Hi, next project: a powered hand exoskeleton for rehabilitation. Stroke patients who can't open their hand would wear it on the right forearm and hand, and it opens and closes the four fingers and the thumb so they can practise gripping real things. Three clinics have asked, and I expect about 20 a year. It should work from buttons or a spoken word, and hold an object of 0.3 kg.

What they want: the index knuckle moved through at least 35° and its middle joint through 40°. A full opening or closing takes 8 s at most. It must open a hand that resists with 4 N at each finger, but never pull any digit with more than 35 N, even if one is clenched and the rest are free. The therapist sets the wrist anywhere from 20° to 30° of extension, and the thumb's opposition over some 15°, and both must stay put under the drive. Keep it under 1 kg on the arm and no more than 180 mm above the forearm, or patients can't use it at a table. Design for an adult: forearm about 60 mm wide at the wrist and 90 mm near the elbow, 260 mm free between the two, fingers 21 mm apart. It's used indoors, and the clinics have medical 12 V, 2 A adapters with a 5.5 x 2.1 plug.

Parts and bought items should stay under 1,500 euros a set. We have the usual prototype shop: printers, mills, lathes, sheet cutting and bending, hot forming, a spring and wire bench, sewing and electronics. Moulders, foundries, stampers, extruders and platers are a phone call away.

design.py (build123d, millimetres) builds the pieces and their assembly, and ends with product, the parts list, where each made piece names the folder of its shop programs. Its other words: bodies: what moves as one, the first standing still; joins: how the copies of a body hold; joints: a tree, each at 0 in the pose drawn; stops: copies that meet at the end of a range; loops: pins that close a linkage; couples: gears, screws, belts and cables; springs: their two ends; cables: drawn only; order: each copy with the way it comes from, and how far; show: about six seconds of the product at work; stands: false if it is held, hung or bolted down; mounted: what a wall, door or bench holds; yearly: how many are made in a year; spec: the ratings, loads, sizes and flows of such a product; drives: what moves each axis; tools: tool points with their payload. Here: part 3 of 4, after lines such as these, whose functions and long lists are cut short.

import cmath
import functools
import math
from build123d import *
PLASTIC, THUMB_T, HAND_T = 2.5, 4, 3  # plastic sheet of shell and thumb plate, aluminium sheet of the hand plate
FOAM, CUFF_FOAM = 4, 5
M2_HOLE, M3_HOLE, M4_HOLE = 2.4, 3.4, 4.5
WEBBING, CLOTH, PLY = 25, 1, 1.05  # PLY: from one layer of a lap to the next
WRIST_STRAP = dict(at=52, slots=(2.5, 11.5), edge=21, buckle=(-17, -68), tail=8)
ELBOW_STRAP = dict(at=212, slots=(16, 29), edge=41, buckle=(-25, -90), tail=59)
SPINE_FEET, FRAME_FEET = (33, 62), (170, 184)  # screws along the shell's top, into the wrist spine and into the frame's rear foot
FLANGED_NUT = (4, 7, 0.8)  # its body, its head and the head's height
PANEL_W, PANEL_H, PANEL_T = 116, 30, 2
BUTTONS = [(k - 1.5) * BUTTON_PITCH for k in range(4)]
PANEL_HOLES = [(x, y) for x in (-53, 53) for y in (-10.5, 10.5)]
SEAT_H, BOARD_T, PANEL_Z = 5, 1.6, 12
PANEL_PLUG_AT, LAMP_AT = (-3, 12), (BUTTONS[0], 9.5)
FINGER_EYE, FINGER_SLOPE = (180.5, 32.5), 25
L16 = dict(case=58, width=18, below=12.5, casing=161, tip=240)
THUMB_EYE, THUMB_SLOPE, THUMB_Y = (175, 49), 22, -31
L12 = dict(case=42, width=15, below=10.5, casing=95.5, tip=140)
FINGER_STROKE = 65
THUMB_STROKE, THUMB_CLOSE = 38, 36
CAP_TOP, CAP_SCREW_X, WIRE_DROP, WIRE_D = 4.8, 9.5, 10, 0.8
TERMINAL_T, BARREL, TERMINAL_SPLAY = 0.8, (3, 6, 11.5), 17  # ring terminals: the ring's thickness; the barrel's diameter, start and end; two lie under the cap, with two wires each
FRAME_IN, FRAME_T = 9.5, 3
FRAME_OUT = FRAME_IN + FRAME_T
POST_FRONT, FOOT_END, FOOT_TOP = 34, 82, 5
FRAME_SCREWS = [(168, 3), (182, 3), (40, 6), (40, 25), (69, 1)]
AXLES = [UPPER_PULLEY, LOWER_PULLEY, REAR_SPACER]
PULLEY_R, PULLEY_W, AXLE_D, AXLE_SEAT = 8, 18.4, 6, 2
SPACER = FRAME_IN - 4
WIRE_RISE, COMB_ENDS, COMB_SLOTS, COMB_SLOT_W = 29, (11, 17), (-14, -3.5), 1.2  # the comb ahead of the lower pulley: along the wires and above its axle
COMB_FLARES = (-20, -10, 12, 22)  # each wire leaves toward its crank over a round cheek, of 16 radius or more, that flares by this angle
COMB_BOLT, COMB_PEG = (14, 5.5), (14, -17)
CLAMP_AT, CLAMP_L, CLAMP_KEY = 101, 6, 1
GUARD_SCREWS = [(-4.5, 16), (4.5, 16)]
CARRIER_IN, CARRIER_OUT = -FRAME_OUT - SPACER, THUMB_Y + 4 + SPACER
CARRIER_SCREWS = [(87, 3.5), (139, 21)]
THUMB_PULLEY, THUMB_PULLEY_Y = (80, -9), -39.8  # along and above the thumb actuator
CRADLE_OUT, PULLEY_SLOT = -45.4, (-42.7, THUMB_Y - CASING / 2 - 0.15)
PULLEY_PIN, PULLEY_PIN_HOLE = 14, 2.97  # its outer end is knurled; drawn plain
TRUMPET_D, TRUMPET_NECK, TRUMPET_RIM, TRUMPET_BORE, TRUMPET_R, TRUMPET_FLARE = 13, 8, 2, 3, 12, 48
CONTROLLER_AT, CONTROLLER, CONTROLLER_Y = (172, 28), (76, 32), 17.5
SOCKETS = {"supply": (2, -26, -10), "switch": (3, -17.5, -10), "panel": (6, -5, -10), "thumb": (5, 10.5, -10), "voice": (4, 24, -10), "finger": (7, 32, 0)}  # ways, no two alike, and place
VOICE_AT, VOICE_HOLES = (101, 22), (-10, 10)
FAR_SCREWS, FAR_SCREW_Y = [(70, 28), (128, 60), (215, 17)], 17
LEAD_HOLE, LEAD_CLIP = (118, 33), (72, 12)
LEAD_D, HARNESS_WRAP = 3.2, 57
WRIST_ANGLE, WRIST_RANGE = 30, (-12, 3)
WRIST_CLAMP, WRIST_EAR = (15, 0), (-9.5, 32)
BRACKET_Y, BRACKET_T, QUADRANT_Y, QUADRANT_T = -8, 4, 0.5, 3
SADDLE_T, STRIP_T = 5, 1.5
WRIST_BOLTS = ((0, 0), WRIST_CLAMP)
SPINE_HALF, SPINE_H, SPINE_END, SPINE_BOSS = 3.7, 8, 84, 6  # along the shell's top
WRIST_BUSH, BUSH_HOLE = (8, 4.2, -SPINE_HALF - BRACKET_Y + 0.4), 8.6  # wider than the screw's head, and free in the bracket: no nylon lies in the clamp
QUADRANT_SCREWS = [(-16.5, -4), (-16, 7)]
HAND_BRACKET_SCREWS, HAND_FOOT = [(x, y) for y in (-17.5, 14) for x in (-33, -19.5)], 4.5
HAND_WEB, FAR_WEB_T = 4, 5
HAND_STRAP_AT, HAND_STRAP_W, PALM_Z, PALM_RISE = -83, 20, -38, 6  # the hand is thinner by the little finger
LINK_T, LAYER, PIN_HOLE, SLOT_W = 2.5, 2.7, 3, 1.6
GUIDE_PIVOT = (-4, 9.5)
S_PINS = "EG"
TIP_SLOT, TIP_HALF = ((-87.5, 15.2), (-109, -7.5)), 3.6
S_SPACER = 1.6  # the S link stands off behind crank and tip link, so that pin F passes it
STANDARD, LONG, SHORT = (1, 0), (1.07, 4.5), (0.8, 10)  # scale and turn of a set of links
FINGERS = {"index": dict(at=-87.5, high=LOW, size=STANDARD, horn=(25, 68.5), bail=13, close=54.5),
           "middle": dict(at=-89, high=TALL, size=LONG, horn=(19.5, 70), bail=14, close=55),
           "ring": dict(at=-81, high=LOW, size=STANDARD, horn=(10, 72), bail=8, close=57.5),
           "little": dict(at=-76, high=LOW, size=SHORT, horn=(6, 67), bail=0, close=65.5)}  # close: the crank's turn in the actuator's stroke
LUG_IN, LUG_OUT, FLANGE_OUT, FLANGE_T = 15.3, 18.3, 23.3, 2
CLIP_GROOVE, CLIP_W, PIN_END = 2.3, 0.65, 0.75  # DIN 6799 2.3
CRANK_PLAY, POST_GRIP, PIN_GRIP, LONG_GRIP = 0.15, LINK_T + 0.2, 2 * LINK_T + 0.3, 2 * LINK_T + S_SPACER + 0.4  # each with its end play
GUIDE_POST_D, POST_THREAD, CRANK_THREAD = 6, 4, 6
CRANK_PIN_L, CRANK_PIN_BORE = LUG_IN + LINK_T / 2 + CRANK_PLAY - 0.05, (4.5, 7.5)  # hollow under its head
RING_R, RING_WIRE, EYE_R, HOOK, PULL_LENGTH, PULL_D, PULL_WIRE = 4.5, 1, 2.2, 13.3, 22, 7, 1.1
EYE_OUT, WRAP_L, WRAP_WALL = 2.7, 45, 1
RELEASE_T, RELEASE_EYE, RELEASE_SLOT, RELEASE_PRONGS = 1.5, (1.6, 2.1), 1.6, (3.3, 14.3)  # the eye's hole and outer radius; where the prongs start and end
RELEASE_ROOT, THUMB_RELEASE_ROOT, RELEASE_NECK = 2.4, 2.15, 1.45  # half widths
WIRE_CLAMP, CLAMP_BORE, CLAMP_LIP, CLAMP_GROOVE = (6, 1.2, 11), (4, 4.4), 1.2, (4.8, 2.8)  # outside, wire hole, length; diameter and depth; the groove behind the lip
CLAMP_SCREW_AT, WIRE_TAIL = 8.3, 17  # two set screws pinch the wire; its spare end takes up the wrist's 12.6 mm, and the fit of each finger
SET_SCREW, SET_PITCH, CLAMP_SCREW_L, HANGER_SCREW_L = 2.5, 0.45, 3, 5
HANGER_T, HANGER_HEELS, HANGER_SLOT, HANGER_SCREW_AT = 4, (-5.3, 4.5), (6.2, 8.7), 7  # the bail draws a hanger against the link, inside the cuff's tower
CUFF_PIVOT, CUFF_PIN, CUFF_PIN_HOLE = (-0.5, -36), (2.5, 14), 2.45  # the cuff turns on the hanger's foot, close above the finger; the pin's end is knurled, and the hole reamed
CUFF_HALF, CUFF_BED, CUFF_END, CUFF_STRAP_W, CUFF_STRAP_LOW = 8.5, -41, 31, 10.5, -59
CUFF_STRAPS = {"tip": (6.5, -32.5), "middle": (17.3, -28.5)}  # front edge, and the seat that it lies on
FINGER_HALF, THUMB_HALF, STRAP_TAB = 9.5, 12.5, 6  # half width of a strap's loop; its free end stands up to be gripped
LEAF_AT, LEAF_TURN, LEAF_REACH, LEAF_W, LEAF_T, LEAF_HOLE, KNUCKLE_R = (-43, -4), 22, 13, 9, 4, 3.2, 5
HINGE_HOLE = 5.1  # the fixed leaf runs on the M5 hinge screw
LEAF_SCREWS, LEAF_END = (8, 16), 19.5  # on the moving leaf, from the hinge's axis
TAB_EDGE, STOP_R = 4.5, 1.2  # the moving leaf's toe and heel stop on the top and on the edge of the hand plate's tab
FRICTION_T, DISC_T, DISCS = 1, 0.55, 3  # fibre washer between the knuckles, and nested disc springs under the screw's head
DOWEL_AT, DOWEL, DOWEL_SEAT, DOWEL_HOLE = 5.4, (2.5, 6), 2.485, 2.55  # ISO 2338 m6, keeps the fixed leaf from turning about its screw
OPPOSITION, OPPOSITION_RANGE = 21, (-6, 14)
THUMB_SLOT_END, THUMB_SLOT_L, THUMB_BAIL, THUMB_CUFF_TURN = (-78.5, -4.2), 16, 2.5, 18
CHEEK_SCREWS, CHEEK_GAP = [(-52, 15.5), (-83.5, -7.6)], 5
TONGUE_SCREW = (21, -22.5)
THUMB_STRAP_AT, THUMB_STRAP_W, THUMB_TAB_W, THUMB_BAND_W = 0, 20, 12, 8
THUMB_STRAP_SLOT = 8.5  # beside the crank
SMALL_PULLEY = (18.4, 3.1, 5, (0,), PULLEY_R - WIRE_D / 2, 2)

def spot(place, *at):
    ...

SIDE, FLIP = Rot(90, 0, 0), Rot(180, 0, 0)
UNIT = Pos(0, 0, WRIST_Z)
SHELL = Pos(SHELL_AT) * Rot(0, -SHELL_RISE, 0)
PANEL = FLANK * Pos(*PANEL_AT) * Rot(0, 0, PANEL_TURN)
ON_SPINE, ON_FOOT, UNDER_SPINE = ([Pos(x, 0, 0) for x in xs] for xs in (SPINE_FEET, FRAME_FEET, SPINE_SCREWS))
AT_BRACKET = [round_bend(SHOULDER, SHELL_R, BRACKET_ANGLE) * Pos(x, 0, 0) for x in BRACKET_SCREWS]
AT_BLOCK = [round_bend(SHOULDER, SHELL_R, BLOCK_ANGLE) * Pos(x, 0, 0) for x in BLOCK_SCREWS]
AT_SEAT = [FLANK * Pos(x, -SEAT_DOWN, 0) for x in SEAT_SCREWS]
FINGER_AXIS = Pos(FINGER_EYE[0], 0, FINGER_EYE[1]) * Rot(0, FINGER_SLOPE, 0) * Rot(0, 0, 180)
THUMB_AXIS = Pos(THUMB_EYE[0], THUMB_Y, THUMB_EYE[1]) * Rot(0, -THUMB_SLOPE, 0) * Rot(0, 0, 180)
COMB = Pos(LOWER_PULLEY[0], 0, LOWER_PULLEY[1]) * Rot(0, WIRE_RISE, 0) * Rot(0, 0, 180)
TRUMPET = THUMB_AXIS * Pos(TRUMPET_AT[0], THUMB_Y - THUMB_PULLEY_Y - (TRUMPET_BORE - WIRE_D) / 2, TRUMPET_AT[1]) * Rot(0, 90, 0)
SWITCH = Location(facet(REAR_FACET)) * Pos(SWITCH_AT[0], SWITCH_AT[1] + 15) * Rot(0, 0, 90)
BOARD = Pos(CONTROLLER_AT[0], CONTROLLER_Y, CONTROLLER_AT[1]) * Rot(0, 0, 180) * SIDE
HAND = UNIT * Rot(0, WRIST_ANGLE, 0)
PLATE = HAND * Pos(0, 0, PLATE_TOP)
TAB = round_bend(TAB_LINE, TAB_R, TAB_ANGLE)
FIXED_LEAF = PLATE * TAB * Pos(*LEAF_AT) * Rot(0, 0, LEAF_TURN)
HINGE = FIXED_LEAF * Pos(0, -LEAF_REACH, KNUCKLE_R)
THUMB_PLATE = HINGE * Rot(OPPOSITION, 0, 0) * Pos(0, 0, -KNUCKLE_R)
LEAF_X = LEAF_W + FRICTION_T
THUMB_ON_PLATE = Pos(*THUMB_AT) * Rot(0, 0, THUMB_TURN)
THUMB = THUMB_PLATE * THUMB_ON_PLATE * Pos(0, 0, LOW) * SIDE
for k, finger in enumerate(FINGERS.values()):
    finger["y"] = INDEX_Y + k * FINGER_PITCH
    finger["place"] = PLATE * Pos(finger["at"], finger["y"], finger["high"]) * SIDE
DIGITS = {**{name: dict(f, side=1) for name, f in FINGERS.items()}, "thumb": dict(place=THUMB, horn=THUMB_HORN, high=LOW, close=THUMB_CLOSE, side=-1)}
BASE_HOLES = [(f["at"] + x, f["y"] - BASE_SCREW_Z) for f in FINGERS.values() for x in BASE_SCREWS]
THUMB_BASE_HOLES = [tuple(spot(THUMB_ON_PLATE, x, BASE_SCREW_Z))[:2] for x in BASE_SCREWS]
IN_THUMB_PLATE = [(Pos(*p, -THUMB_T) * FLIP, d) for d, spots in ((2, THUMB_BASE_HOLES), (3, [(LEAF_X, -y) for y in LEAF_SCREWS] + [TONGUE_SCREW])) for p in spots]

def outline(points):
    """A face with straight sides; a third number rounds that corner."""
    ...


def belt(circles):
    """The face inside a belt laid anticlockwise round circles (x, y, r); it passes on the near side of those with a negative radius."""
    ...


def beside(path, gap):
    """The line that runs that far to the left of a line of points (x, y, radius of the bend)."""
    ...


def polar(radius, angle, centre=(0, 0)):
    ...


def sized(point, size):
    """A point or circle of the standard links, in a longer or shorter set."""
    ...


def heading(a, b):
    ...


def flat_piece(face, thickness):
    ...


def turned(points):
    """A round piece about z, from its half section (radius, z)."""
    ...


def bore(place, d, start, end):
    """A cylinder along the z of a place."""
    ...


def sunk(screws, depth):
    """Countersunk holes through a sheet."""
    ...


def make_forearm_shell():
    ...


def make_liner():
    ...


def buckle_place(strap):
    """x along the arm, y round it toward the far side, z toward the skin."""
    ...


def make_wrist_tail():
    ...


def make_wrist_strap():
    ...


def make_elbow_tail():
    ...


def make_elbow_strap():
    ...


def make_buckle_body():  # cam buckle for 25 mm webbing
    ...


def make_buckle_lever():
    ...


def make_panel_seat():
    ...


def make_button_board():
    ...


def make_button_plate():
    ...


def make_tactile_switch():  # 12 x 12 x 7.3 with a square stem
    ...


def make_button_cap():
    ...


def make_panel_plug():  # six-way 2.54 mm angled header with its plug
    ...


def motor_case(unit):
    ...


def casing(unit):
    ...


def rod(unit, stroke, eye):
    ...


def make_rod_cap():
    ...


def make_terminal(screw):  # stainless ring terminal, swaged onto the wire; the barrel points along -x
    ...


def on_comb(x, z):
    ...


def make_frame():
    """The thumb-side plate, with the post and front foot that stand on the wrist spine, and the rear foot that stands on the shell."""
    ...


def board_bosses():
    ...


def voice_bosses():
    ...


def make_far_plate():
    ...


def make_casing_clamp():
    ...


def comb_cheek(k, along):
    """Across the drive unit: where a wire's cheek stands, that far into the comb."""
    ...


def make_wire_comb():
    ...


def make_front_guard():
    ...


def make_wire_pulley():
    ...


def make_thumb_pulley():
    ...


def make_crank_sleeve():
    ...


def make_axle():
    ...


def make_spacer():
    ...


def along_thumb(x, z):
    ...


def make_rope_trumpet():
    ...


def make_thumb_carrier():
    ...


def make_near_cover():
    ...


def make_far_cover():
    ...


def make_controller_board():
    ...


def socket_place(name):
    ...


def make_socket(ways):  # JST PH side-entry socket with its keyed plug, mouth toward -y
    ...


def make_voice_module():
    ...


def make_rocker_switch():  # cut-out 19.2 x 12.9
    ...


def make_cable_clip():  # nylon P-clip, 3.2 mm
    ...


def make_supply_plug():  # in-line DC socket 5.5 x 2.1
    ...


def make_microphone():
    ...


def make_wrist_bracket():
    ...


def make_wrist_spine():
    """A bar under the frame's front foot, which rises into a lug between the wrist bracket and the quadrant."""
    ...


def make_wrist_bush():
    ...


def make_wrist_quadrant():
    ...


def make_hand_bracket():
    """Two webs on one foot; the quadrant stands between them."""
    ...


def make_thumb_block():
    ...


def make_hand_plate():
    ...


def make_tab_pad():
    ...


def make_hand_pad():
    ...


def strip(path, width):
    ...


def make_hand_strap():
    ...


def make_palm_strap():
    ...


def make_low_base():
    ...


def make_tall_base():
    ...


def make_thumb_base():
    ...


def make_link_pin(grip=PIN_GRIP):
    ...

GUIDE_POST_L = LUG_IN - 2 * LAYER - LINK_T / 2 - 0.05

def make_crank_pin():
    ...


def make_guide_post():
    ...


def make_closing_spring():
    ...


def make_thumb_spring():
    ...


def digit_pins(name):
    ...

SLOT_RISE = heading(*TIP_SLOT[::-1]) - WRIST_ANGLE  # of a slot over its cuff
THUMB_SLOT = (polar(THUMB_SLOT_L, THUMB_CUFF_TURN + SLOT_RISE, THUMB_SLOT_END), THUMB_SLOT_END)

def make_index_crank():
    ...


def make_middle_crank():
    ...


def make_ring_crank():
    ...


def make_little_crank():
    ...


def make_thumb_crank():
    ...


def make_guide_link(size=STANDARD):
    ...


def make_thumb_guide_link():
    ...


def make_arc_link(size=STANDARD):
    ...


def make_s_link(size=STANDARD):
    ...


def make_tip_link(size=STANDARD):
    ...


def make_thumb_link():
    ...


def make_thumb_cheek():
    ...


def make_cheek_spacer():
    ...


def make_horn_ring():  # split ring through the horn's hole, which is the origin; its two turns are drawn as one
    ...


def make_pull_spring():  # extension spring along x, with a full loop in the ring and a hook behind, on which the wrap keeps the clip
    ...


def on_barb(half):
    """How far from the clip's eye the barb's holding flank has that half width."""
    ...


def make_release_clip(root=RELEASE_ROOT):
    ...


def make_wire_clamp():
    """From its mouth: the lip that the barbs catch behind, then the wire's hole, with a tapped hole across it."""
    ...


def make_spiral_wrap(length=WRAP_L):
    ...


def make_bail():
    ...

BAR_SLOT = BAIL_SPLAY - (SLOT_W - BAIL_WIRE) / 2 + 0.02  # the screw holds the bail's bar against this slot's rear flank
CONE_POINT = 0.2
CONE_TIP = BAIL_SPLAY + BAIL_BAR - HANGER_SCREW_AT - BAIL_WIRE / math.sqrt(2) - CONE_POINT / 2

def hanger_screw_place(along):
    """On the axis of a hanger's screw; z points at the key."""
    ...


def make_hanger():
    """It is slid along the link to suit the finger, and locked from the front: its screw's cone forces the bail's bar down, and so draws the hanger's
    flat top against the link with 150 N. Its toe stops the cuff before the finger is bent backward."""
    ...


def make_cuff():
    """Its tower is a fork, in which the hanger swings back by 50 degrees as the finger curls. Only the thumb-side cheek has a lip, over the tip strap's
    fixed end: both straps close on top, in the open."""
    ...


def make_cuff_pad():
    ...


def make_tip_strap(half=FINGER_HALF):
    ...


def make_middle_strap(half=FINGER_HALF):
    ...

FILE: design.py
# ---------------------------------------------------------------- thumb plate
def fixed_leaf_face():
    """Seen along its pin, from its screw."""
    with BuildSketch() as leaf:
        add(outline([(-LEAF_REACH - KNUCKLE_R, 0, KNUCKLE_R - 0.1), (4.5, 0, 0.5), (4.5, LEAF_T, 1), (KNUCKLE_R - LEAF_REACH, LEAF_T, 1.8), (KNUCKLE_R - LEAF_REACH, 2 * KNUCKLE_R, KNUCKLE_R - 1),
                     (-LEAF_REACH - KNUCKLE_R, 2 * KNUCKLE_R, KNUCKLE_R - 0.1)]))
        with Locations((-LEAF_REACH, KNUCKLE_R)):
            Circle(HINGE_HOLE / 2, mode=Mode.SUBTRACT)
    return leaf.sketch.face()


def moving_leaf_face():
    """Seen along its pin, from the plate under that. At one end of the range its toe lands on the tab, at the other its heel on the tab's edge."""
    def met_at(end, y, z):
        p = complex(y, z - KNUCKLE_R) * cmath.rect(1, -math.radians(OPPOSITION + end))
        return p.real, p.imag + KNUCKLE_R

    toe, heel = met_at(OPPOSITION_RANGE[0], TAB_EDGE + 4, STOP_R), met_at(OPPOSITION_RANGE[1], TAB_EDGE - STOP_R, -HAND_T / 2)
    with BuildSketch() as leaf:
        add(belt([(0.5 - LEAF_END, 0.5, 0.5), (-4.1, -1.75, -1.75), (*heel, STOP_R), (2.3, -2.1, -1.9), (*toe, STOP_R), (0, KNUCKLE_R, KNUCKLE_R),
                  (-KNUCKLE_R - 1.9, LEAF_T + 1.8, -1.8), (1 - LEAF_END, LEAF_T - 1, 1)]))
        with Locations((0, KNUCKLE_R)):
            Circle(2.5, mode=Mode.SUBTRACT)  # M5
    return leaf.sketch.face()


def make_fixed_leaf():
    with BuildPart() as leaf:
        with BuildSketch(Plane.YZ):
            add(fixed_leaf_face())
        extrude(amount=LEAF_W / 2, both=True)
        add([bore(Pos(), LEAF_HOLE, -1, LEAF_T + 1), bore(Pos(0, -DOWEL_AT), DOWEL_SEAT, -1, LEAF_T + 3)], mode=Mode.SUBTRACT)
    return leaf.part


def make_moving_leaf():
    with BuildPart() as leaf:
        with BuildSketch(Plane.YZ):
            add(moving_leaf_face())
        extrude(amount=LEAF_W / 2, both=True)
        add([bore(Pos(0, -y), d, -1, LEAF_T + 2) for y, d in zip(LEAF_SCREWS, (3, LEAF_HOLE))], mode=Mode.SUBTRACT)  # the inner hole is tapped M3
    return leaf.part


def thumb_plate_face(inset=0):
    with BuildSketch() as plate:
        add(outline([(-30.5, -13, 5), (-22, -6, 5), (0, -4, 20), (23, -4, 3), (25.5, -19, 10), (24, -44, 6), (-21.5, -55, 5)]))
        if inset:
            offset(amount=-inset)
        with Locations(THUMB_ON_PLATE * Pos(THUMB_STRAP_AT + THUMB_STRAP_W / 2, THUMB_STRAP_SLOT)):
            RectangleRounded(THUMB_STRAP_W + 2, 3, 1, mode=Mode.SUBTRACT)
    return plate.sketch.face()


def make_thumb_plate():
    with BuildPart() as plate:
        with BuildSketch():
            add(thumb_plate_face())
        extrude(amount=-THUMB_T)
        add(sunk(IN_THUMB_PLATE, THUMB_T), mode=Mode.SUBTRACT)
    return plate.part


def thumb_pad_face():
    return thumb_plate_face(0.5)


def make_thumb_pad():
    return flat_piece(thumb_pad_face(), FOAM)


def make_thumb_tongue():
    with BuildPart() as tongue:
        with BuildSketch():
            add(outline([(-15, -0.5, 1.5), (-15, -7.5, 1.5), (7, -9.5, 2), (7, 1, 2), (2, 5, 3)]))
            Circle(M3_HOLE / 2, mode=Mode.SUBTRACT)
            with Locations((-11.5, -3.5)):
                Circle(1, mode=Mode.SUBTRACT)
        extrude(amount=4)
    return tongue.part


def patch_face():
    return outline([(-24, -15, 1), (-13.5, -14.3, 1), (-2, -12, 1), (-5, -7.5, 1), (-17, -7, 1)])


def make_thumb_patch():
    return flat_piece(patch_face(), CLOTH)


def thumb_strap_path():
    """Over the plate from its lower edge, down through its slot, and round the thumb, where the ends lap by 30 mm of hook and loop."""
    top, back, edge = PLY / 2, -THUMB_T - FOAM - PLY / 2, -15.2
    return [(20, back - 30), (-18, back - 30, 8), (edge, top, 1.5), (THUMB_STRAP_SLOT, top, 1.5), (THUMB_STRAP_SLOT, back, 1.5), (25, back, 7), (25, back - 30 - PLY, 5), (-10, back - 30 - PLY)]


def make_thumb_strap():
    return strip(thumb_strap_path(), THUMB_STRAP_W)


def thumb_tab_path():
    """It is sewn onto the thumb strap."""
    _, low, corner, *_ = thumb_strap_path()
    return beside([(-3, corner[1]), corner, polar(12, heading(corner, low), corner)], -PLY)


def make_thumb_tab():
    return strip(thumb_tab_path(), THUMB_TAB_W)


def thumb_band_path():
    return [(-8, CLOTH / 2), (14, CLOTH / 2, 30), (50, 15)]


def make_thumb_band():
    return strip(thumb_band_path(), THUMB_BAND_W)


# ---------------------------------------------------------------- standard parts
def make_screw(d, length):  # ISO 7380; M2: ISO 7045
    r, h = {2: (2, 1.6), 3: (2.85, 1.65), 4: (3.8, 2.2), 5: (4.75, 2.75)}[d]
    with BuildPart() as screw:
        add(turned([(0, -length), (0.38 * d, -length), (d / 2, 0.12 * d - length), (d / 2, 0), (r, 0), (r, 0.15 * h), (0.72 * r, 0.8 * h, 0.6 * r), (0.4 * r, h), (0, h)]))
        with BuildSketch(Plane.XY.offset(h)):
            RegularPolygon(0.36 * d, 6)
        extrude(amount=-0.6 * h, mode=Mode.SUBTRACT)
    return screw.part


def make_sunk_screw(d, length):  # ISO 10642
    with BuildPart() as screw:
        add(turned([(0, -length), (0.4 * d, -length), (d / 2, 0.1 * d - length), (d / 2, -0.62 * d), (1.12 * d, 0), (0, 0)]))
        with BuildSketch():
            RegularPolygon(0.36 * d, 6)
        extrude(amount=-0.37 * d, mode=Mode.SUBTRACT)
    return screw.part


def make_set_screw(length, tip):  # ISO 4026 with a flat point, ISO 4027 with a cone
    r = SET_SCREW / 2
    with BuildPart() as screw:
        add(turned([(0, 0), (r, 0), (r, r - tip / 2 - length), (tip / 2, -length), (0, -length)]))
        with BuildSketch():
            RegularPolygon(0.65, 6, major_radius=False)
        extrude(amount=-1.2, mode=Mode.SUBTRACT)
    return screw.part


def make_flanged_nut():  # knurled insert with a flat head, set from the skin side
    body, head, high = FLANGED_NUT
    return turned([(1.5, -high), (head / 2 - high / 2, -high), (head / 2, 0), (body / 2, 0), (body / 2, PLASTIC), (1.5, PLASTIC)])


def make_nut(d, height, collar=0):
    flats = {2: 4, 3: 5.5, 4: 7, 5: 8}[d]
    with BuildPart() as nut:
        with BuildSketch():
            RegularPolygon(flats / 2, 6, major_radius=False)
        extrude(amount=height)
        if collar:
            add(bore(Pos(), 0.94 * flats, height, height + collar))
        add(bore(Pos(), d, -1, height + collar + 1), mode=Mode.SUBTRACT)
    return nut.part


def make_ring(d, hole, start, end):
    return turned([(hole / 2, start), (d / 2, start), (d / 2, end), (hole / 2, end)])


def make_pin(d, length):
    return turned([(0, 0), (d / 2 - 0.2, 0), (d / 2, 0.2), (d / 2, length - 0.2), (d / 2 - 0.2, length), (0, length)])


def make_e_clip():  # DIN 6799 2.3
    with BuildPart() as clip:
        with BuildSketch():
            Circle(3)
            Circle(CLIP_GROOVE / 2, mode=Mode.SUBTRACT)
            add(outline([(0, -0.97), (4, -1.4), (4, 1.4), (0, 0.97)]), mode=Mode.SUBTRACT)
        extrude(amount=0.6)
    return clip.part


# ---------------------------------------------------------------- where the copies stand
def near(at, y):
    """On a face of the drive unit that looks toward the thumb side."""
    return UNIT * Pos(at[0], y, at[1]) * SIDE


def far(at, y):
    return UNIT * Pos(at[0], y, at[1]) * Rot(-90, 0, 0)


DIGIT_PINS = {name: "CD" if name == "thumb" else "CDF" for name in DIGITS}
PIN_LAYER = {"C": 1, "D": 2, "E": 0, "F": 1, "G": 0}  # of the link under the pin's head; the crank is layer 0
S_LAYER = -(LINK_T + S_SPACER + 0.1) / LAYER
WIRE_ON_PULLEY, THUMB_FLEET = 237, 40  # where the wires leave the lower pulley, and the trumpet's flare


def in_layer(name, layer):
    digit = DIGITS[name]
    return digit["place"] * Pos(0, 0, digit["side"] * layer * LAYER - LINK_T / 2)


def guide_place(name):
    return in_layer(name, 2) * Pos(*GUIDE_PIVOT) * Rot(0, 0, heading(GUIDE_PIVOT, digit_pins(name)["D"]) - 180)


def toward_lug(name, at, z):
    """That far from the middle of a digit's crank toward its base's lug."""
    digit = DIGITS[name]
    return digit["place"] * Pos(*at) * (FLIP if digit["side"] < 0 else Pos()) * Pos(0, 0, z)


def on_link(name, at, layer):
    """Where a pin's or post's shoulder bears on a link."""
    return toward_lug(name, at, layer * LAYER + LINK_T / 2 + 0.05)


def cuff_slot(name):
    """The slot's inner and outer end, and how far the bail lies from the outer one."""
    if name == "thumb":
        return *THUMB_SLOT, THUMB_BAIL
    return *[sized(p, DIGITS[name]["size"]) for p in TIP_SLOT], DIGITS[name]["bail"]


def cuff_place(name):
    inner, outer, along = cuff_slot(name)
    turn, layer = (THUMB_CUFF_TURN, -1) if name == "thumb" else (WRIST_ANGLE + DIGITS[name]["size"][1], 0)
    return DIGITS[name]["place"] * Pos(*polar(along, heading(outer, inner), outer), layer * LAYER) * Rot(0, 0, turn)


def strap_place(name, which):
    return cuff_place(name) * Pos(CUFF_STRAPS[which][0] + 0.1, 0, 0) * Rot(-90, 0, 0)


def on_pulley(centre, y, angle):
    x, z = polar(PULLEY_R, angle, centre)
    return spot(UNIT, x, y, z)


def by_thumb_rod(x, y, z):
    return spot(UNIT * THUMB_AXIS, x, THUMB_Y - y, z)


def horn_spot(name):
    return spot(DIGITS[name]["place"], *DIGITS[name]["horn"])


def in_comb(k, along):
    """A finger's wire on its cheek, that far into the comb."""
    x = COMB_ENDS[0] + along
    return spot(UNIT * COMB, x, math.copysign(COMB_SLOT_W / 2 - 0.1, COMB_FLARES[k]) - comb_cheek(k, along), x * math.tan(math.radians(270 - WIRE_ON_PULLEY - WIRE_RISE)) - PULLEY_R)


def in_trumpet(angle):
    """The thumb's wire, that far round the flare toward its crank; z runs along the wire."""
    horn = spot((UNIT * TRUMPET).inverse(), *horn_spot("thumb"))
    return UNIT * TRUMPET * Rot(0, 0, heading((0, 0), tuple(horn))) * Pos(TRUMPET_BORE / 2 + TRUMPET_R, 0, 0) * Rot(0, angle, 0) * Pos(-TRUMPET_R - WIRE_D / 2 - 0.05, 0, 0)


def wire_exit(name):
    return in_trumpet(THUMB_FLEET).position if name == "thumb" else in_comb(list(DIGITS).index(name), COMB_ENDS[1] - COMB_ENDS[0])


def pull_place(name):
    """A pull spring hangs in its crank's horn and points along its wire."""
    horn, pin = horn_spot(name), Plane(DIGITS[name]["place"]).z_dir
    aim = (wire_exit(name) - horn).normalized()
    return Location(Plane(horn, x_dir=aim, z_dir=pin - aim * pin.dot(aim)))


def pull_swing(name):
    """The axis and the angle by which its wire turns a pull spring in the horn, over the whole stroke."""
    place, horn = DIGITS[name]["place"], horn_spot(name)
    first, last = wire_exit(name) - horn, spot(place * Rot(0, 0, -DIGITS[name]["close"]) * place.inverse(), *wire_exit(name)) - horn
    return first.cross(last).normalized(), first.get_angle(last)


FINGER_UNIT, THUMB_UNIT = UNIT * FINGER_AXIS, UNIT * THUMB_AXIS
CAP = FINGER_UNIT * Pos(L16["tip"], 0, 0)
THUMB_TIP = along_thumb(L12["tip"], 0)
TERMINALS = [CAP * Pos(CAP_SCREW_X, 0, 0.5 - WIRE_DROP - k * TERMINAL_T) * FLIP * Rot(0, 0, side * TERMINAL_SPLAY) for k, side in enumerate((1, -1))]
THUMB_TERMINAL = THUMB_UNIT * Pos(L12["tip"], 3 + SPACER + TERMINAL_T, 0) * SIDE
CONTROLLER_PLACE = UNIT * BOARD
ON_PANEL = SHELL * PANEL
BUTTON_PLACES = [ON_PANEL * Pos(x, 0, SEAT_H + BOARD_T) for x in BUTTONS]
GUARD = UNIT * Location(Plane((POST_FRONT, 0, 0), x_dir=(0, -1, 0), z_dir=(-1, 0, 0)))

CLIPS = [far(FRAME_SCREWS[0], FRAME_OUT) * Rot(0, 0, 180), far(LEAD_CLIP, FRAME_OUT) * Rot(0, 0, 90)]
SUPPLY_END, MICROPHONE_END = Pos(158, -30, 5) * SIDE, Pos(48, -30, 4) * SIDE
HARNESS_WRAPS = [Location(Plane(at, z_dir=down)) for at, down in (((167, 36, 68), (-0.1, -0.55, -1)), ((57, 32, 68), (-0.15, -0.5, -1)))]
THUMB_BAND = THUMB_PLATE * Pos(14, -36.5, 0) * Rot(0, 0, -90)
LINK_PINS = [on_link(name, digit_pins(name)[p], PIN_LAYER[p]) * Rot(0, 0, 90 if p == "D" else 0) for name in DIGITS for p in DIGIT_PINS[name]]
LONG_PINS = [on_link(name, digit_pins(name)[p], PIN_LAYER[p]) for name in FINGERS for p in S_PINS]
GUIDE_POSTS = [on_link(name, GUIDE_PIVOT, 2) for name in DIGITS]
ON_BASES = [PLATE * Pos(*p) for p in BASE_HOLES] + [THUMB_PLATE * Pos(*p) for p in THUMB_BASE_HOLES]
MOVING_LEAF = THUMB_PLATE * Pos(LEAF_X, 0, 0)
ON_LEAF = [MOVING_LEAF * Pos(0, -y) for y in LEAF_SCREWS]
ALONG_HINGE = HINGE * Rot(0, 90, 0)
UNDER_DISCS = -LEAF_W / 2 - DISCS * DISC_T
FAR_WEB = QUADRANT_Y + QUADRANT_T + 0.1 + FAR_WEB_T
RELEASE_AT = HOOK + PULL_LENGTH + EYE_OUT + EYE_R + 0.1
MOUTH_AT = RELEASE_AT + on_barb(math.sqrt(CLAMP_BORE[0]**2 - RELEASE_T**2) / 2) - CLAMP_LIP - 0.02  # the barbs' corners bear on the lip
RELEASES = [pull_place(name) * Pos(RELEASE_AT, RELEASE_T / 2, 0) * SIDE for name in DIGITS]
WIRE_CLAMPS = [pull_place(name) * Pos(MOUTH_AT, 0, 0) * Rot(0, 90, 0) for name in DIGITS]
CLAMP_SCREWS = [p * Pos(0, 0, CLAMP_SCREW_AT) * Rot(90 * side, 0, 0) * Pos(0, 0, CLAMP_SCREW_L + WIRE_D / 2) for p in WIRE_CLAMPS for side in (1, -1)]
HANGERS = [cuff_place(name) * Pos(0, 0, -HANGER_T / 2) for name in DIGITS]
HANGER_SCREWS = [p * hanger_screw_place(CONE_TIP - HANGER_SCREW_L) for p in HANGERS]


def under(place, depth):
    return place * Pos(0, 0, -depth) * FLIP


if __name__ == "__main__":
    screw, sunk_screw = functools.cache(make_screw), functools.cache(make_sunk_screw)
    nut2, thin2, nut3, nut4, lock4 = make_nut(2, 1.6), make_nut(2, 1), make_nut(3, 2.4), make_nut(4, 3.2), make_nut(4, 3.2, 1.8)
    insert2, insert3, washer4, flanged_nut = make_ring(3, 2, -3, 0), make_ring(4, 3, -4, 0), make_ring(9, 4.3, 0, 0.8), make_flanged_nut()
    buckle, lever, switch, cap, axle, spacer, pulley, clip = make_buckle_body(), make_buckle_lever(), make_tactile_switch(), make_button_cap(), make_axle(), make_spacer(), make_wire_pulley(), make_cable_clip()
    low_base, crank_pin, crank_sleeve, guide_post, spring = make_low_base(), make_crank_pin(), make_crank_sleeve(), make_guide_post(), make_closing_spring()
    pin, long_pin, link_spacer, e_clip = make_link_pin(), make_link_pin(LONG_GRIP), make_ring(7, 3.2, -S_SPACER, 0), make_e_clip()
    guide, arc, s_link, tip_link, pull, wrap = make_guide_link(), make_arc_link(), make_s_link(), make_tip_link(), make_pull_spring(), make_spiral_wrap()
    bail, hanger, cuff, cuff_pin, pad, tip_strap, middle_strap = make_bail(), make_hanger(), make_cuff(), make_pin(*CUFF_PIN), make_cuff_pad(), make_tip_strap(), make_middle_strap()
    ring, terminal, bush, disc = make_horn_ring(), make_terminal(3), make_wrist_bush(), make_ring(10, 5.2, 0, DISC_T)
    release, wire_clamp, clamp_screw, hanger_screw = make_release_clip(), make_wire_clamp(), make_set_screw(CLAMP_SCREW_L, 1.9), make_set_screw(HANGER_SCREW_L, CONE_POINT)
    cheek_spacer, harness_wrap = make_cheek_spacer(), make_spiral_wrap(length=HARNESS_WRAP)
    assembly = Compound(children=[
        SHELL * make_forearm_shell(),  # Forearm shell-1
        SHELL * make_liner(),  # Liner-1
        SHELL * Pos(WRIST_STRAP["at"], 0, 0) * make_wrist_strap(),  # Wrist strap-1
        SHELL * Pos(WRIST_STRAP["at"], 0, 0) * make_wrist_tail(),  # Wrist strap tail-1
        SHELL * Pos(ELBOW_STRAP["at"], 0, 0) * make_elbow_strap(),  # Elbow strap-1
        SHELL * Pos(ELBOW_STRAP["at"], 0, 0) * make_elbow_tail(),  # Elbow strap tail-1
        *[SHELL * buckle_place(s) * buckle for s in (WRIST_STRAP, ELBOW_STRAP)],  # Buckle body
        *[SHELL * buckle_place(s) * lever for s in (WRIST_STRAP, ELBOW_STRAP)],  # Buckle lever
        ON_PANEL * make_panel_seat(),  # Panel seat-1
        ON_PANEL * Pos(0, 0, SEAT_H) * make_button_board(),  # Button board-1
        ON_PANEL * Pos(0, 0, PANEL_Z) * make_button_plate(),  # Button plate-1
        *[p * switch for p in BUTTON_PLACES],  # Tactile switch
        BUTTON_PLACES[0] * cap,  # Green button-1
        BUTTON_PLACES[1] * cap,  # Yellow button-1
        BUTTON_PLACES[2] * cap,  # Blue button-1
        BUTTON_PLACES[3] * cap,  # Red button-1
        ON_PANEL * Pos(*PANEL_PLUG_AT, SEAT_H + BOARD_T) * make_panel_plug(),  # Panel plug-1
        *[ON_PANEL * Pos(*p, SEAT_H - 2) * FLIP * screw(3, 14) for p in PANEL_HOLES],  # Panel screw
        *[ON_PANEL * Pos(*p, PANEL_Z + PANEL_T) * nut3 for p in PANEL_HOLES],  # Panel nut
        *[under(SHELL * p, PLASTIC) * sunk_screw(3, 6) for p in AT_SEAT],  # Seat screw
        *[SHELL * p * FLIP * insert3 for p in AT_SEAT],  # Seat insert
        UNIT * make_frame(),  # Frame-1
        UNIT * make_far_plate(),  # Far plate-1
        SHELL * make_wrist_spine(),  # Wrist spine-1
        *[under(SHELL * p, 0) * sunk_screw(3, 12) for p in UNDER_SPINE],  # Spine screw
        *[under(SHELL * p, PLASTIC) * sunk_screw(3, 8) for p in ON_SPINE + ON_FOOT],  # Foot screw
        *[SHELL * p * Pos(0, 0, high) * FLIP * insert3 for high, places in ((SPINE_H, UNDER_SPINE), (0, ON_FOOT)) for p in places],  # Foot insert
        *[far(p, FRAME_OUT + (p == FRAME_SCREWS[0])) * screw(3, 8) for p in FRAME_SCREWS],  # Frame screw
        *[far(p, FRAME_IN) * insert3 for p in FRAME_SCREWS],  # Frame insert
        GUARD * make_front_guard(),  # Front guard-1
        *[GUARD * Pos(*p, FRAME_T) * screw(3, 8) for p in GUARD_SCREWS],  # Guard screw
        *[GUARD * Pos(*p) * insert3 for p in GUARD_SCREWS],  # Guard insert
        *[near(p, FRAME_IN + AXLE_SEAT) * axle for p in AXLES],  # Axle
        *[near(p, PULLEY_W / 2) * pulley for p in AXLES[:2]],  # Wire pulley
        UNIT * COMB * make_wire_comb(),  # Wire comb-1
        far(on_comb(*COMB_BOLT), FRAME_OUT) * screw(3, 30),  # Comb bolt-1
        near(on_comb(*COMB_BOLT), -FRAME_OUT) * nut3,  # Comb nut-1
        FINGER_UNIT * motor_case(L16),  # Finger motor-1
        FINGER_UNIT * casing(L16),  # Finger casing-1
        FINGER_UNIT * rod(L16, FINGER_STROKE, Pos()),  # Finger rod-1
        FINGER_UNIT * Pos(CLAMP_AT - CLAMP_L / 2, 0, 0) * Location(Plane.YZ) * make_casing_clamp(),  # Casing clamp-1
        *[near(p, y) * spacer for p, y in ((FINGER_EYE, FRAME_IN), (THUMB_EYE, CARRIER_OUT), *[(p, -FRAME_OUT) for p in CARRIER_SCREWS], (THUMB_TIP, THUMB_Y - 3))],  # Spacer
        far(FINGER_EYE, FRAME_OUT) * screw(4, 30),  # Eye bolt-1
        near(FINGER_EYE, -FRAME_OUT) * lock4,  # Eye nut-1
        CAP * make_rod_cap(),  # Rod cap-1
        CAP * Pos(0, 0, CAP_TOP) * screw(3, 14),  # Cap screw-1
        CAP * Pos(0, 0, 0.5 - WIRE_DROP) * FLIP * insert3,  # Cap insert-1
        *[p * terminal for p in TERMINALS],  # Finger terminal
        TERMINALS[1] * Pos(0, 0, TERMINAL_T) * screw(3, 10),  # Wire screw-1
        CAP * Pos(CAP_SCREW_X, 0, -5.5) * nut3,  # Wire nut-1
        UNIT * make_thumb_carrier(),  # Thumb carrier-1
        *[far(p, -FRAME_IN) * screw(3, 12) for p in CARRIER_SCREWS],  # Carrier screw
        *[far(p, CARRIER_IN) * insert3 for p in CARRIER_SCREWS],  # Carrier insert
        THUMB_UNIT * motor_case(L12),  # Thumb motor-1
        THUMB_UNIT * casing(L12),  # Thumb casing-1
        THUMB_UNIT * rod(L12, THUMB_STROKE, SIDE),  # Thumb rod-1
        near(THUMB_EYE, THUMB_Y - 4) * screw(4, 25),  # Thumb eye screw-1
        far(THUMB_EYE, CARRIER_IN) * lock4,  # Thumb eye nut-1
        THUMB_TERMINAL * make_terminal(4),  # Thumb terminal-1
        THUMB_TERMINAL * FLIP * screw(4, 16),  # Thumb wire screw-1
        far(THUMB_TIP, THUMB_Y + 3) * nut4,  # Thumb wire nut-1
        far(along_thumb(*THUMB_PULLEY), THUMB_PULLEY_Y - SMALL_PULLEY[2] / 2) * make_thumb_pulley(),  # Thumb pulley-1
        far(along_thumb(*THUMB_PULLEY), CRADLE_OUT) * make_pin(3, PULLEY_PIN),  # Pulley pin-1
        UNIT * TRUMPET * make_rope_trumpet(),  # Rope trumpet-1
        UNIT * make_near_cover(),  # Near cover-1
        *[far(p, FRAME_OUT) * screw(3, 30) for p in AXLES],  # Cover bolt
        *[far(p, -FRAME_OUT) * insert3 for p in AXLES],  # Cover insert
        UNIT * make_far_cover(),  # Far cover-1
        *[far(p, FAR_SCREW_Y) * screw(3, 6) for p in FAR_SCREWS],  # Far cover screw
        *[far(p, FRAME_OUT + 2) * insert3 for p in FAR_SCREWS],  # Far cover insert
        UNIT * SWITCH * make_rocker_switch(),  # Stop switch-1
        CONTROLLER_PLACE * make_controller_board(),  # Controller board-1
        CONTROLLER_PLACE * socket_place("supply") * make_socket(SOCKETS["supply"][0]),  # Supply socket-1
        CONTROLLER_PLACE * socket_place("switch") * make_socket(SOCKETS["switch"][0]),  # Switch socket-1
        CONTROLLER_PLACE * socket_place("panel") * make_socket(SOCKETS["panel"][0]),  # Panel socket-1
        CONTROLLER_PLACE * socket_place("thumb") * make_socket(SOCKETS["thumb"][0]),  # Thumb socket-1
        CONTROLLER_PLACE * socket_place("voice") * make_socket(SOCKETS["voice"][0]),  # Voice socket-1
        CONTROLLER_PLACE * socket_place("finger") * make_socket(SOCKETS["finger"][0]),  # Finger socket-1
        far(VOICE_AT, FRAME_OUT + 2) * make_voice_module(),  # Voice module-1
        *[far(p, y + BOARD_T) * screw(2, 6) for y, spots in ((CONTROLLER_Y, board_bosses()), (FRAME_OUT + 2, voice_bosses())) for p in spots],  # Board screw
        *[far(p, y) * insert2 for y, spots in ((CONTROLLER_Y, board_bosses()), (FRAME_OUT + 2, voice_bosses())) for p in spots],  # Board insert
        *[p * clip for p in CLIPS],  # Cable clip
        far(LEAD_CLIP, FRAME_OUT + 1) * screw(3, 8),  # Clip screw-1
        near(LEAD_CLIP, FRAME_IN) * nut3,  # Clip nut-1
        SUPPLY_END * make_supply_plug(),  # Supply plug-1
        MICROPHONE_END * make_microphone(),  # Microphone-1
        UNIT * make_wrist_bracket(),  # Wrist bracket-1
        *[SHELL * p * Pos(0, 0, SADDLE_T - 0.3) * screw(3, 8) for p in AT_BRACKET],  # Bracket screw
        *[SHELL * p * Pos(0, 0, -PLASTIC - 0.2) * flanged_nut for p in AT_BRACKET],  # Bracket nut
        *[near(p, -SPINE_HALF) * bush for p in WRIST_BOLTS],  # Wrist bush
        *[near(p, -SPINE_HALF - WRIST_BUSH[2]) * screw(4, 20) for p in WRIST_BOLTS],  # Wrist screw
        *[far(p, QUADRANT_Y + QUADRANT_T) * washer4 for p in WRIST_BOLTS],  # Wrist washer
        *[far(p, QUADRANT_Y + QUADRANT_T + 0.8) * lock4 for p in WRIST_BOLTS],  # Wrist lock nut
        far(WRIST_EAR, BRACKET_Y + BRACKET_T) * screw(3, 8),  # Ear screw-1
        near(WRIST_EAR, BRACKET_Y) * nut3,  # Ear nut-1
        SHELL * make_thumb_block(),  # Thumb block-1
        *[under(SHELL * p, PLASTIC) * sunk_screw(3, 10) for p in AT_BLOCK],  # Block screw
        *[SHELL * p * Pos(0, 0, 2.8) * nut3 for p in AT_BLOCK],  # Block nut
        PLATE * make_hand_plate(),  # Hand plate-1
        PLATE * Pos(0, 0, -HAND_T - FOAM) * make_hand_pad(),  # Hand pad-1
        PLATE * TAB * Pos(0, 0, -HAND_T - FOAM) * make_tab_pad(),  # Tab pad-1
        PLATE * Pos(HAND_STRAP_AT, 0, 0) * make_hand_strap(),  # Hand strap-1
        PLATE * Pos(HAND_STRAP_AT, 0, 0) * make_palm_strap(),  # Palm strap-1
        HAND * make_hand_bracket(),  # Hand bracket-1
        *[under(PLATE * Pos(*p), HAND_T) * sunk_screw(3, 12) for p in HAND_BRACKET_SCREWS],  # Hand bracket screw
        *[PLATE * Pos(*p, HAND_FOOT) * nut3 for p in HAND_BRACKET_SCREWS],  # Hand bracket nut
        HAND * Pos(0, QUADRANT_Y + QUADRANT_T, 0) * SIDE * make_wrist_quadrant(),  # Wrist quadrant-1
        *[HAND * Pos(x, FAR_WEB, z) * Rot(-90, 0, 0) * screw(3, 12) for x, z in QUADRANT_SCREWS],  # Quadrant screw
        *[HAND * Pos(x, QUADRANT_Y - HAND_WEB, z) * SIDE * insert3 for x, z in QUADRANT_SCREWS],  # Quadrant insert
        FIXED_LEAF * make_fixed_leaf(),  # Fixed leaf-1
        FIXED_LEAF * Pos(0, -DOWEL_AT, -HAND_T) * make_pin(*DOWEL),  # Leaf dowel-1
        under(FIXED_LEAF, HAND_T) * sunk_screw(3, 10),  # Fixed leaf screw-1
        MOVING_LEAF * make_moving_leaf(),  # Moving leaf-1
        under(ON_LEAF[0], THUMB_T) * sunk_screw(3, 8),  # Inner leaf screw-1
        under(ON_LEAF[1], THUMB_T) * sunk_screw(3, 12),  # Outer leaf screw-1
        *[p * Pos(0, 0, LEAF_T) * nut3 for p in (FIXED_LEAF, ON_LEAF[1])],  # Leaf nut
        ALONG_HINGE * Pos(0, 0, UNDER_DISCS) * FLIP * screw(5, 25),  # Hinge screw-1
        *[ALONG_HINGE * Pos(0, 0, UNDER_DISCS + k * DISC_T) * disc for k in range(DISCS)],  # Disc spring
        ALONG_HINGE * Pos(0, 0, LEAF_W / 2) * make_ring(10, 5.3, 0, FRICTION_T),  # Friction washer-1
        ALONG_HINGE * Pos(0, 0, LEAF_X + LEAF_W / 2) * make_nut(5, 2.5),  # Hinge jam nut-1
        THUMB_PLATE * make_thumb_plate(),  # Thumb plate-1
        THUMB_PLATE * Pos(0, 0, -THUMB_T - FOAM) * make_thumb_pad(),  # Thumb pad-1
        THUMB_PLATE * make_thumb_patch(),  # Thumb patch-1
        THUMB_PLATE * THUMB_ON_PLATE * Pos(THUMB_STRAP_AT, 0, 0) * make_thumb_strap(),  # Thumb strap-1
        THUMB_PLATE * THUMB_ON_PLATE * Pos(8, 0, 0) * make_thumb_tab(),  # Thumb tab-1
        THUMB_BAND * make_thumb_band(),  # Thumb band-1
        THUMB_PLATE * Pos(*TONGUE_SCREW) * make_thumb_tongue(),  # Thumb tongue-1
        under(THUMB_PLATE * Pos(*TONGUE_SCREW), THUMB_T) * sunk_screw(3, 12),  # Tongue screw-1
        THUMB_PLATE * Pos(*TONGUE_SCREW, 4) * nut3,  # Tongue nut-1
        *[FINGERS[name]["place"] * low_base for name in ("index", "ring", "little")],  # Low base
        FINGERS["middle"]["place"] * make_tall_base(),  # Tall base-1
        THUMB * make_thumb_base(),  # Thumb base-1
        *[under(p, HAND_T) * sunk_screw(2, 6) for p in ON_BASES[:-2]],  # Base screw
        *[under(p, THUMB_T) * sunk_screw(2, 8) for p in ON_BASES[-2:]],  # Thumb base screw
        *[p * Pos(0, 0, FLANGE_T) * thin2 for p in ON_BASES],  # Base nut
        *[toward_lug(name, (0, 0), LUG_IN - CRANK_PIN_L) * crank_pin for name in DIGITS],  # Crank pin
        *[on_link(name, (0, 0), 0) * crank_sleeve for name in DIGITS],  # Crank sleeve
        *[p * guide_post for p in GUIDE_POSTS],  # Guide post
        *[toward_lug(name, (0, 0), LUG_OUT) * sunk_screw(3, 8) for name in DIGITS],  # Crank screw
        *[toward_lug(name, GUIDE_PIVOT, LUG_OUT) * sunk_screw(3, 6) for name in DIGITS],  # Post screw
        *[p * Pos(0, 0, -POST_GRIP - CLIP_W + 0.02) * e_clip for p in GUIDE_POSTS],  # Post clip
        *[f["place"] * spring for f in FINGERS.values()],  # Closing spring
        THUMB * make_thumb_spring(),  # Thumb spring-1
        in_layer("index", 0) * make_index_crank(),  # Index crank-1
        in_layer("middle", 0) * make_middle_crank(),  # Middle crank-1
        in_layer("ring", 0) * make_ring_crank(),  # Ring crank-1
        in_layer("little", 0) * make_little_crank(),  # Little crank-1
        in_layer("thumb", 0) * make_thumb_crank(),  # Thumb crank-1
        *[guide_place(name) * guide for name in ("index", "ring")],  # Guide link
        guide_place("middle") * make_guide_link(LONG),  # Long guide link-1
        guide_place("little") * make_guide_link(SHORT),  # Short guide link-1
        guide_place("thumb") * make_thumb_guide_link(),  # Thumb guide link-1
        *[in_layer(name, 1) * arc for name in ("index", "ring")],  # Arc link
        in_layer("middle", 1) * make_arc_link(LONG),  # Long arc link-1
        in_layer("little", 1) * make_arc_link(SHORT),  # Short arc link-1
        *[in_layer(name, S_LAYER) * s_link for name in ("index", "ring")],  # S link
        in_layer("middle", S_LAYER) * make_s_link(LONG),  # Long S link-1
        in_layer("little", S_LAYER) * make_s_link(SHORT),  # Short S link-1
        *[in_layer(name, 0) * tip_link for name in ("index", "ring")],  # Tip link
        in_layer("middle", 0) * make_tip_link(LONG),  # Long tip link-1
        in_layer("little", 0) * make_tip_link(SHORT),  # Short tip link-1
        in_layer("thumb", 1) * make_thumb_link(),  # Thumb link-1
        in_layer("thumb", 1) * Pos(0, 0, LINK_T + CHEEK_GAP) * make_thumb_cheek(),  # Thumb cheek-1
        *[in_layer("thumb", 1) * Pos(*p, LINK_T) * cheek_spacer for p in CHEEK_SCREWS],  # Cheek spacer
        *[in_layer("thumb", 1) * Pos(*p) * FLIP * screw(2, 12) for p in CHEEK_SCREWS],  # Cheek screw
        *[in_layer("thumb", 1) * Pos(*p, 2 * LINK_T + CHEEK_GAP) * nut2 for p in CHEEK_SCREWS],  # Cheek nut
        *[p * pin for p in LINK_PINS],  # Link pin
        *[p * long_pin for p in LONG_PINS],  # Long link pin
        *[p * Pos(0, 0, -LINK_T - 0.1) * link_spacer for p in LONG_PINS],  # Link spacer
        *[p * Pos(0, 0, -grip - CLIP_W + 0.02) * e_clip for grip, places in ((PIN_GRIP, LINK_PINS), (LONG_GRIP, LONG_PINS)) for p in places],  # Pin clip
        *[pull_place(name) * ring for name in DIGITS],  # Horn ring
        *[pull_place(name) * pull for name in DIGITS],  # Pull spring
        *[p * release for p in RELEASES[:-1]],  # Release clip
        RELEASES[-1] * make_release_clip(THUMB_RELEASE_ROOT),  # Thumb release clip-1
        *[p * wire_clamp for p in WIRE_CLAMPS],  # Wire clamp
        *[p * clamp_screw for p in CLAMP_SCREWS],  # Wire clamp screw
        *[pull_place(name) * Pos(HOOK + 1, 0, 0) * Rot(0, 90, 0) * wrap for name in DIGITS],  # Spiral wrap
        *[cuff_place(name) * Rot(0, 0, SLOT_RISE) * bail for name in DIGITS],  # Bail
        *[p * hanger for p in HANGERS],  # Hanger
        *[p * hanger_screw for p in HANGER_SCREWS],  # Hanger screw
        *[cuff_place(name) * cuff for name in DIGITS],  # Cuff
        *[cuff_place(name) * Pos(*CUFF_PIVOT, -CUFF_HALF) * cuff_pin for name in DIGITS],  # Cuff pin
        *[cuff_place(name) * Pos(0, CUFF_BED, 0) * SIDE * pad for name in DIGITS],  # Cuff pad
        *[strap_place(name, "tip") * tip_strap for name in FINGERS],  # Tip strap
        *[strap_place(name, "middle") * middle_strap for name in FINGERS],  # Middle strap
        strap_place("thumb", "tip") * make_tip_strap(THUMB_HALF),  # Thumb tip strap-1
        strap_place("thumb", "middle") * make_middle_strap(THUMB_HALF),  # Thumb middle strap-1
        *[p * harness_wrap for p in HARNESS_WRAPS],  # Harness wrap
    ])


# ---------------------------------------------------------------- product
WHITE, CARBON, FROSTED, BLUE, BLACK, BRIGHT = "#f1f0e8 plastic", "#1d1e20 plastic", "#aab2b8 plastic", "#1c2f86 plastic", "blackened steel", "stainless steel"
NAVY, WEB, SPONGE, ANODISED = "#141a3a plastic", "#131313 plastic", "#1e1e1e plastic", "#1d1e20 anodised aluminium"
MADE = [  # material, finish, pieces
    ("copolyester", "#75828c plastic", ["Forearm shell"]),
    ("copolyester", FROSTED, ["Thumb plate"]),
    ("aluminium 5052-H32", "#aab2b8 paint", ["Hand plate"]),
    ("foam", SPONGE, ["Liner", "Hand pad", "Tab pad", "Thumb pad", "Cuff pad"]),
    ("fabric", WEB, ["Wrist strap", "Wrist strap tail", "Elbow strap", "Elbow strap tail", "Hand strap", "Thumb patch"]),
    ("fabric", BLUE, ["Tip strap", "Middle strap", "Thumb tip strap", "Thumb middle strap", "Thumb band", "Palm strap"]),
    ("fabric", NAVY, ["Thumb strap"]),
    ("fabric", "#b9bcc2 plastic", ["Thumb tab"]),
    ("PETG", WHITE, ["Frame", "Far plate", "Front guard", "Casing clamp", "Thumb carrier", "Panel seat", "Thumb tongue"]),
    ("PETG", "#e6bf98 plastic", ["Button plate"]),
    ("PA12", WHITE, ["Near cover", "Far cover", "Rod cap", "Wire comb", "Wrist bracket", "Hand bracket", "Thumb block", "Cuff"]),
    ("aluminium 6061-T6", ANODISED, ["Index crank", "Middle crank", "Ring crank", "Little crank", "Thumb crank", "Wrist quadrant", "Wrist bush"]),
    ("aluminium 7075-T6", ANODISED, ["S link", "Long S link", "Short S link"]),
    ("phenolic laminate", CARBON, ["Thumb link", "Thumb cheek", "Guide link", "Long guide link", "Short guide link", "Short arc link"]),
    ("G10 laminate", CARBON, ["Thumb guide link", "Arc link", "Long arc link", "Tip link", "Long tip link", "Short tip link"]),
    ("aluminium 6061-T6", "aluminium", ["Low base", "Tall base", "Thumb base", "Fixed leaf", "Moving leaf", "Spacer", "Cheek spacer", "Axle", "Hanger", "Guide post"]),
    ("aluminium 6061-T6", "#f1f0e8 paint", ["Wrist spine"]),
    ("aluminium 7075-T6", "aluminium", ["Release clip", "Thumb release clip"]),
    ("stainless steel 303", BRIGHT, ["Link pin", "Long link pin", "Crank pin", "Wire clamp"]),
    ("stainless steel 304", BRIGHT, ["Bail"]),
    ("spring steel", "steel", ["Closing spring", "Thumb spring"]),
    ("acetal (POM)", WHITE, ["Wire pulley", "Thumb pulley", "Rope trumpet", "Crank sleeve"]),
    ("FR4", "#1a5fa8 plastic", ["Button board"]),
    ("FR4", "#1f6b35 plastic", ["Controller board"])]
# Crank, post, cheek, base and spine screws, both wire screws and one screw of each wire clamp go in with medium threadlocker.
STANDARD_PARTS = [  # size, finish, pieces
    ("ISO7045 M2x6", BRIGHT, ["Board screw"]), ("ISO7045 M2x12", BRIGHT, ["Cheek screw"]), ("ISO10642 M2x6", BLACK, ["Base screw"]), ("ISO10642 M2x8", BLACK, ["Thumb base screw"]),
    ("ISO10642 M3x6", BRIGHT, ["Seat screw", "Post screw"]), ("ISO10642 M3x8", BRIGHT, ["Foot screw", "Inner leaf screw", "Crank screw"]), ("ISO10642 M3x10", BRIGHT, ["Block screw", "Fixed leaf screw"]),
    ("ISO10642 M3x12", BRIGHT, ["Outer leaf screw", "Spine screw"]), ("ISO10642 M3x12", BLACK, ["Hand bracket screw", "Tongue screw"]),
    ("ISO7380 M3x6", BRIGHT, ["Far cover screw"]), ("ISO7380 M3x8", BRIGHT, ["Frame screw", "Clip screw"]), ("ISO7380 M3x8", BLACK, ["Guard screw", "Ear screw", "Bracket screw"]),
    ("ISO7380 M3x10", BRIGHT, ["Wire screw"]), ("ISO7380 M3x12", BLACK, ["Quadrant screw"]), ("ISO4026 M2.5x3", BRIGHT, ["Wire clamp screw"]),
    ("ISO7380 M3x12", BRIGHT, ["Carrier screw"]), ("ISO7380 M3x14", BRIGHT, ["Panel screw"]), ("ISO7380 M3x14", BLACK, ["Cap screw"]),
    ("ISO7380 M3x30", BRIGHT, ["Cover bolt", "Comb bolt"]), ("ISO7380 M4x16", BRIGHT, ["Thumb wire screw"]), ("ISO7380 M4x25", BRIGHT, ["Thumb eye screw"]),
    ("ISO7380 M4x20", BLACK, ["Wrist screw"]), ("ISO7380 M4x30", BRIGHT, ["Eye bolt"]), ("ISO7380 M5x25", BRIGHT, ["Hinge screw"]),
    ("ISO4032 M2", BLACK, ["Cheek nut"]), ("ISO4035 M2", BLACK, ["Base nut"]), ("ISO4032 M3", BLACK, ["Panel nut", "Wire nut", "Ear nut", "Block nut", "Hand bracket nut", "Tongue nut"]),
    ("ISO4032 M3", BRIGHT, ["Clip nut", "Comb nut", "Leaf nut"]), ("ISO4032 M4", BLACK, ["Thumb wire nut"]), ("ISO4035 M5", BRIGHT, ["Hinge jam nut"]),
    ("ISO10511 M4", BRIGHT, ["Wrist lock nut", "Eye nut", "Thumb eye nut"]), ("ISO7089 M4", BRIGHT, ["Wrist washer"]),
    ("INSERT M2x3", "brass", ["Board insert"]),
    ("INSERT M3x4", "brass", ["Seat insert", "Foot insert", "Frame insert", "Guard insert", "Cap insert", "Carrier insert", "Cover insert", "Far cover insert", "Quadrant insert"]),
    ("DIN6799 2.3", BRIGHT, ["Post clip", "Pin clip"]), ("ISO2338 2.5x6", BRIGHT, ["Leaf dowel"]), ("SWITCH rocker", "black plastic", ["Stop switch"])]
FINGER_DRIVE = "linear actuator Actuonix L16-100-63-12-P, 12 V 0.65 A, 100 N, with potentiometer"
THUMB_DRIVE = "linear actuator Actuonix L12-50-100-12-P, 12 V 0.25 A, 42 N, with potentiometer"
BUTTON, BUCKLE = "tactile switch 12 x 12 x 7.3 with round cap, 12 V 50 mA", "cam buckle for 25 mm webbing"

UNITS = {  # what is sold, material, finish, grams
    "Finger motor": (FINGER_DRIVE, "PA6", "black plastic", 40), "Finger casing": (FINGER_DRIVE, "aluminium", "aluminium", 22), "Finger rod": (FINGER_DRIVE, "aluminium", "aluminium", 12),
    "Thumb motor": (THUMB_DRIVE, "PA6", "black plastic", 22), "Thumb casing": (THUMB_DRIVE, "aluminium", "aluminium", 11), "Thumb rod": (THUMB_DRIVE, "aluminium", "#1a1a1a paint", 7),
    "Tactile switch": (BUTTON, "PA6", "black plastic", 1), "Green button": (BUTTON, "ABS", "#10a040 plastic", 0.5), "Yellow button": (BUTTON, "ABS", "#ecc030 plastic", 0.5),
    "Blue button": (BUTTON, "ABS", "#1078c8 plastic", 0.5), "Red button": (BUTTON, "ABS", "#c01818 plastic", 0.5),
    "Buckle body": (BUCKLE, "acetal (POM)", "black plastic", 4), "Buckle lever": (BUCKLE, "acetal (POM)", "#d01810 plastic", 4),
    "Panel plug": ("angled pin header 1 x 6, 2.54 mm, with its plug", "PA6", "black plastic", 1),
    **{f"{name.capitalize()} socket": (f"JST PH side-entry connector, {ways} ways, 2 A, with its plug", "PA6", WHITE, 0.6) for name, (ways, _, _) in SOCKETS.items()},
    "Voice module": ("offline voice recognition module, 5 V 60 mA, serial", "FR4", "#14305c paint", 3),
    "Cable clip": ("nylon P-clip 3.2 mm", "PA6", WHITE, 0.2),
    "Supply plug": ("in-line DC socket 5.5 x 2.1, 12 V 2 A", "PVC", "black plastic", 5), "Microphone": ("electret lapel microphone", "ABS", "black plastic", 2),
    "Horn ring": ("split ring 10 mm, 120 N", "stainless steel 301", BRIGHT, 0.2), "Hanger screw": ("set screw ISO 4027 M2.5 x 5, cone point, with a nylon locking patch", "stainless steel 304", BRIGHT, 0.14),
    "Finger terminal": ("swage ring terminal M3 for two 0.8 mm wire ropes", "stainless steel 304", BRIGHT, 0.4),
    "Thumb terminal": ("swage ring terminal M4 for 0.8 mm wire rope", "stainless steel 304", BRIGHT, 0.4),
    "Pulley pin": ("knurled pin 3 x 14", "stainless steel 303", BRIGHT, 0.8), "Cuff pin": ("knurled pin 2.5 x 14", "stainless steel 303", BRIGHT, 0.54),
    "Link spacer": ("nylon washer 3.2 x 7 x 1.6", "PA6", "black plastic", 0.06),
    "Bracket nut": ("flanged knurled insert M3 x 2.5", "brass", "brass", 0.3), "Friction washer": ("fibre washer 5.3 x 10 x 1", "phenolic laminate", "#55585c plastic", 0.1),
    "Disc spring": ("disc spring DIN 2093 A 10 x 5.2 x 0.5, 330 N", "spring steel", BRIGHT, 0.22),
    "Pull spring": ("extension spring 1.1 x 7 x 33, 3.6 N/mm, 18 N initial tension", "spring steel", BRIGHT, 3),
    "Spiral wrap": ("spiral wrap 9 mm", "HDPE", "#d9dde0 plastic", 1), "Harness wrap": ("spiral wrap 9 mm", "HDPE", "#d9dde0 plastic", 1.3)}
pieces = {name: {"folder": name.lower().replace(" ", "_"), "material": material, "finish": finish} for material, finish, names in MADE for name in names}
pieces |= {name: {"bought": size, "finish": finish} for size, finish, names in STANDARD_PARTS for name in names}
pieces |= {name: {"bought": sold, "material": material, "finish": finish, "grams": grams} for name, (sold, material, finish, grams) in UNITS.items()}


def tapped(d, pitch, start, end):
    return {"male": False, "d": d, "pitch": pitch, "from": list(start), "to": list(end)}


for name, length, thread in (("Crank pin", CRANK_PIN_L, CRANK_THREAD), ("Guide post", GUIDE_POST_L, POST_THREAD)):
    pieces[name]["threads"] = [tapped(3, 0.5, (0, 0, length), (0, 0, length - thread))]
pieces["Moving leaf"]["threads"] = [tapped(5, 0.8, (-LEAF_W / 2, 0, KNUCKLE_R), (LEAF_W / 2, 0, KNUCKLE_R)), tapped(3, 0.5, (0, -LEAF_SCREWS[0], 0), (0, -LEAF_SCREWS[0], LEAF_T))]
pieces["Wrist spine"]["threads"] = [tapped(3, 0.5, (x, 0, 0), (x, 0, SPINE_H)) for x in SPINE_FEET]
pieces["Wire clamp"]["threads"] = [tapped(SET_SCREW, SET_PITCH, *[(0, side * WIRE_CLAMP[0] / 2, CLAMP_SCREW_AT) for side in (-1, 1)])]
pieces["Hanger"]["threads"] = [tapped(SET_SCREW, SET_PITCH, *[hanger_screw_place(along).position for along in (HANGER_HEELS[0], BAR_SLOT - SLOT_W / 2)])]
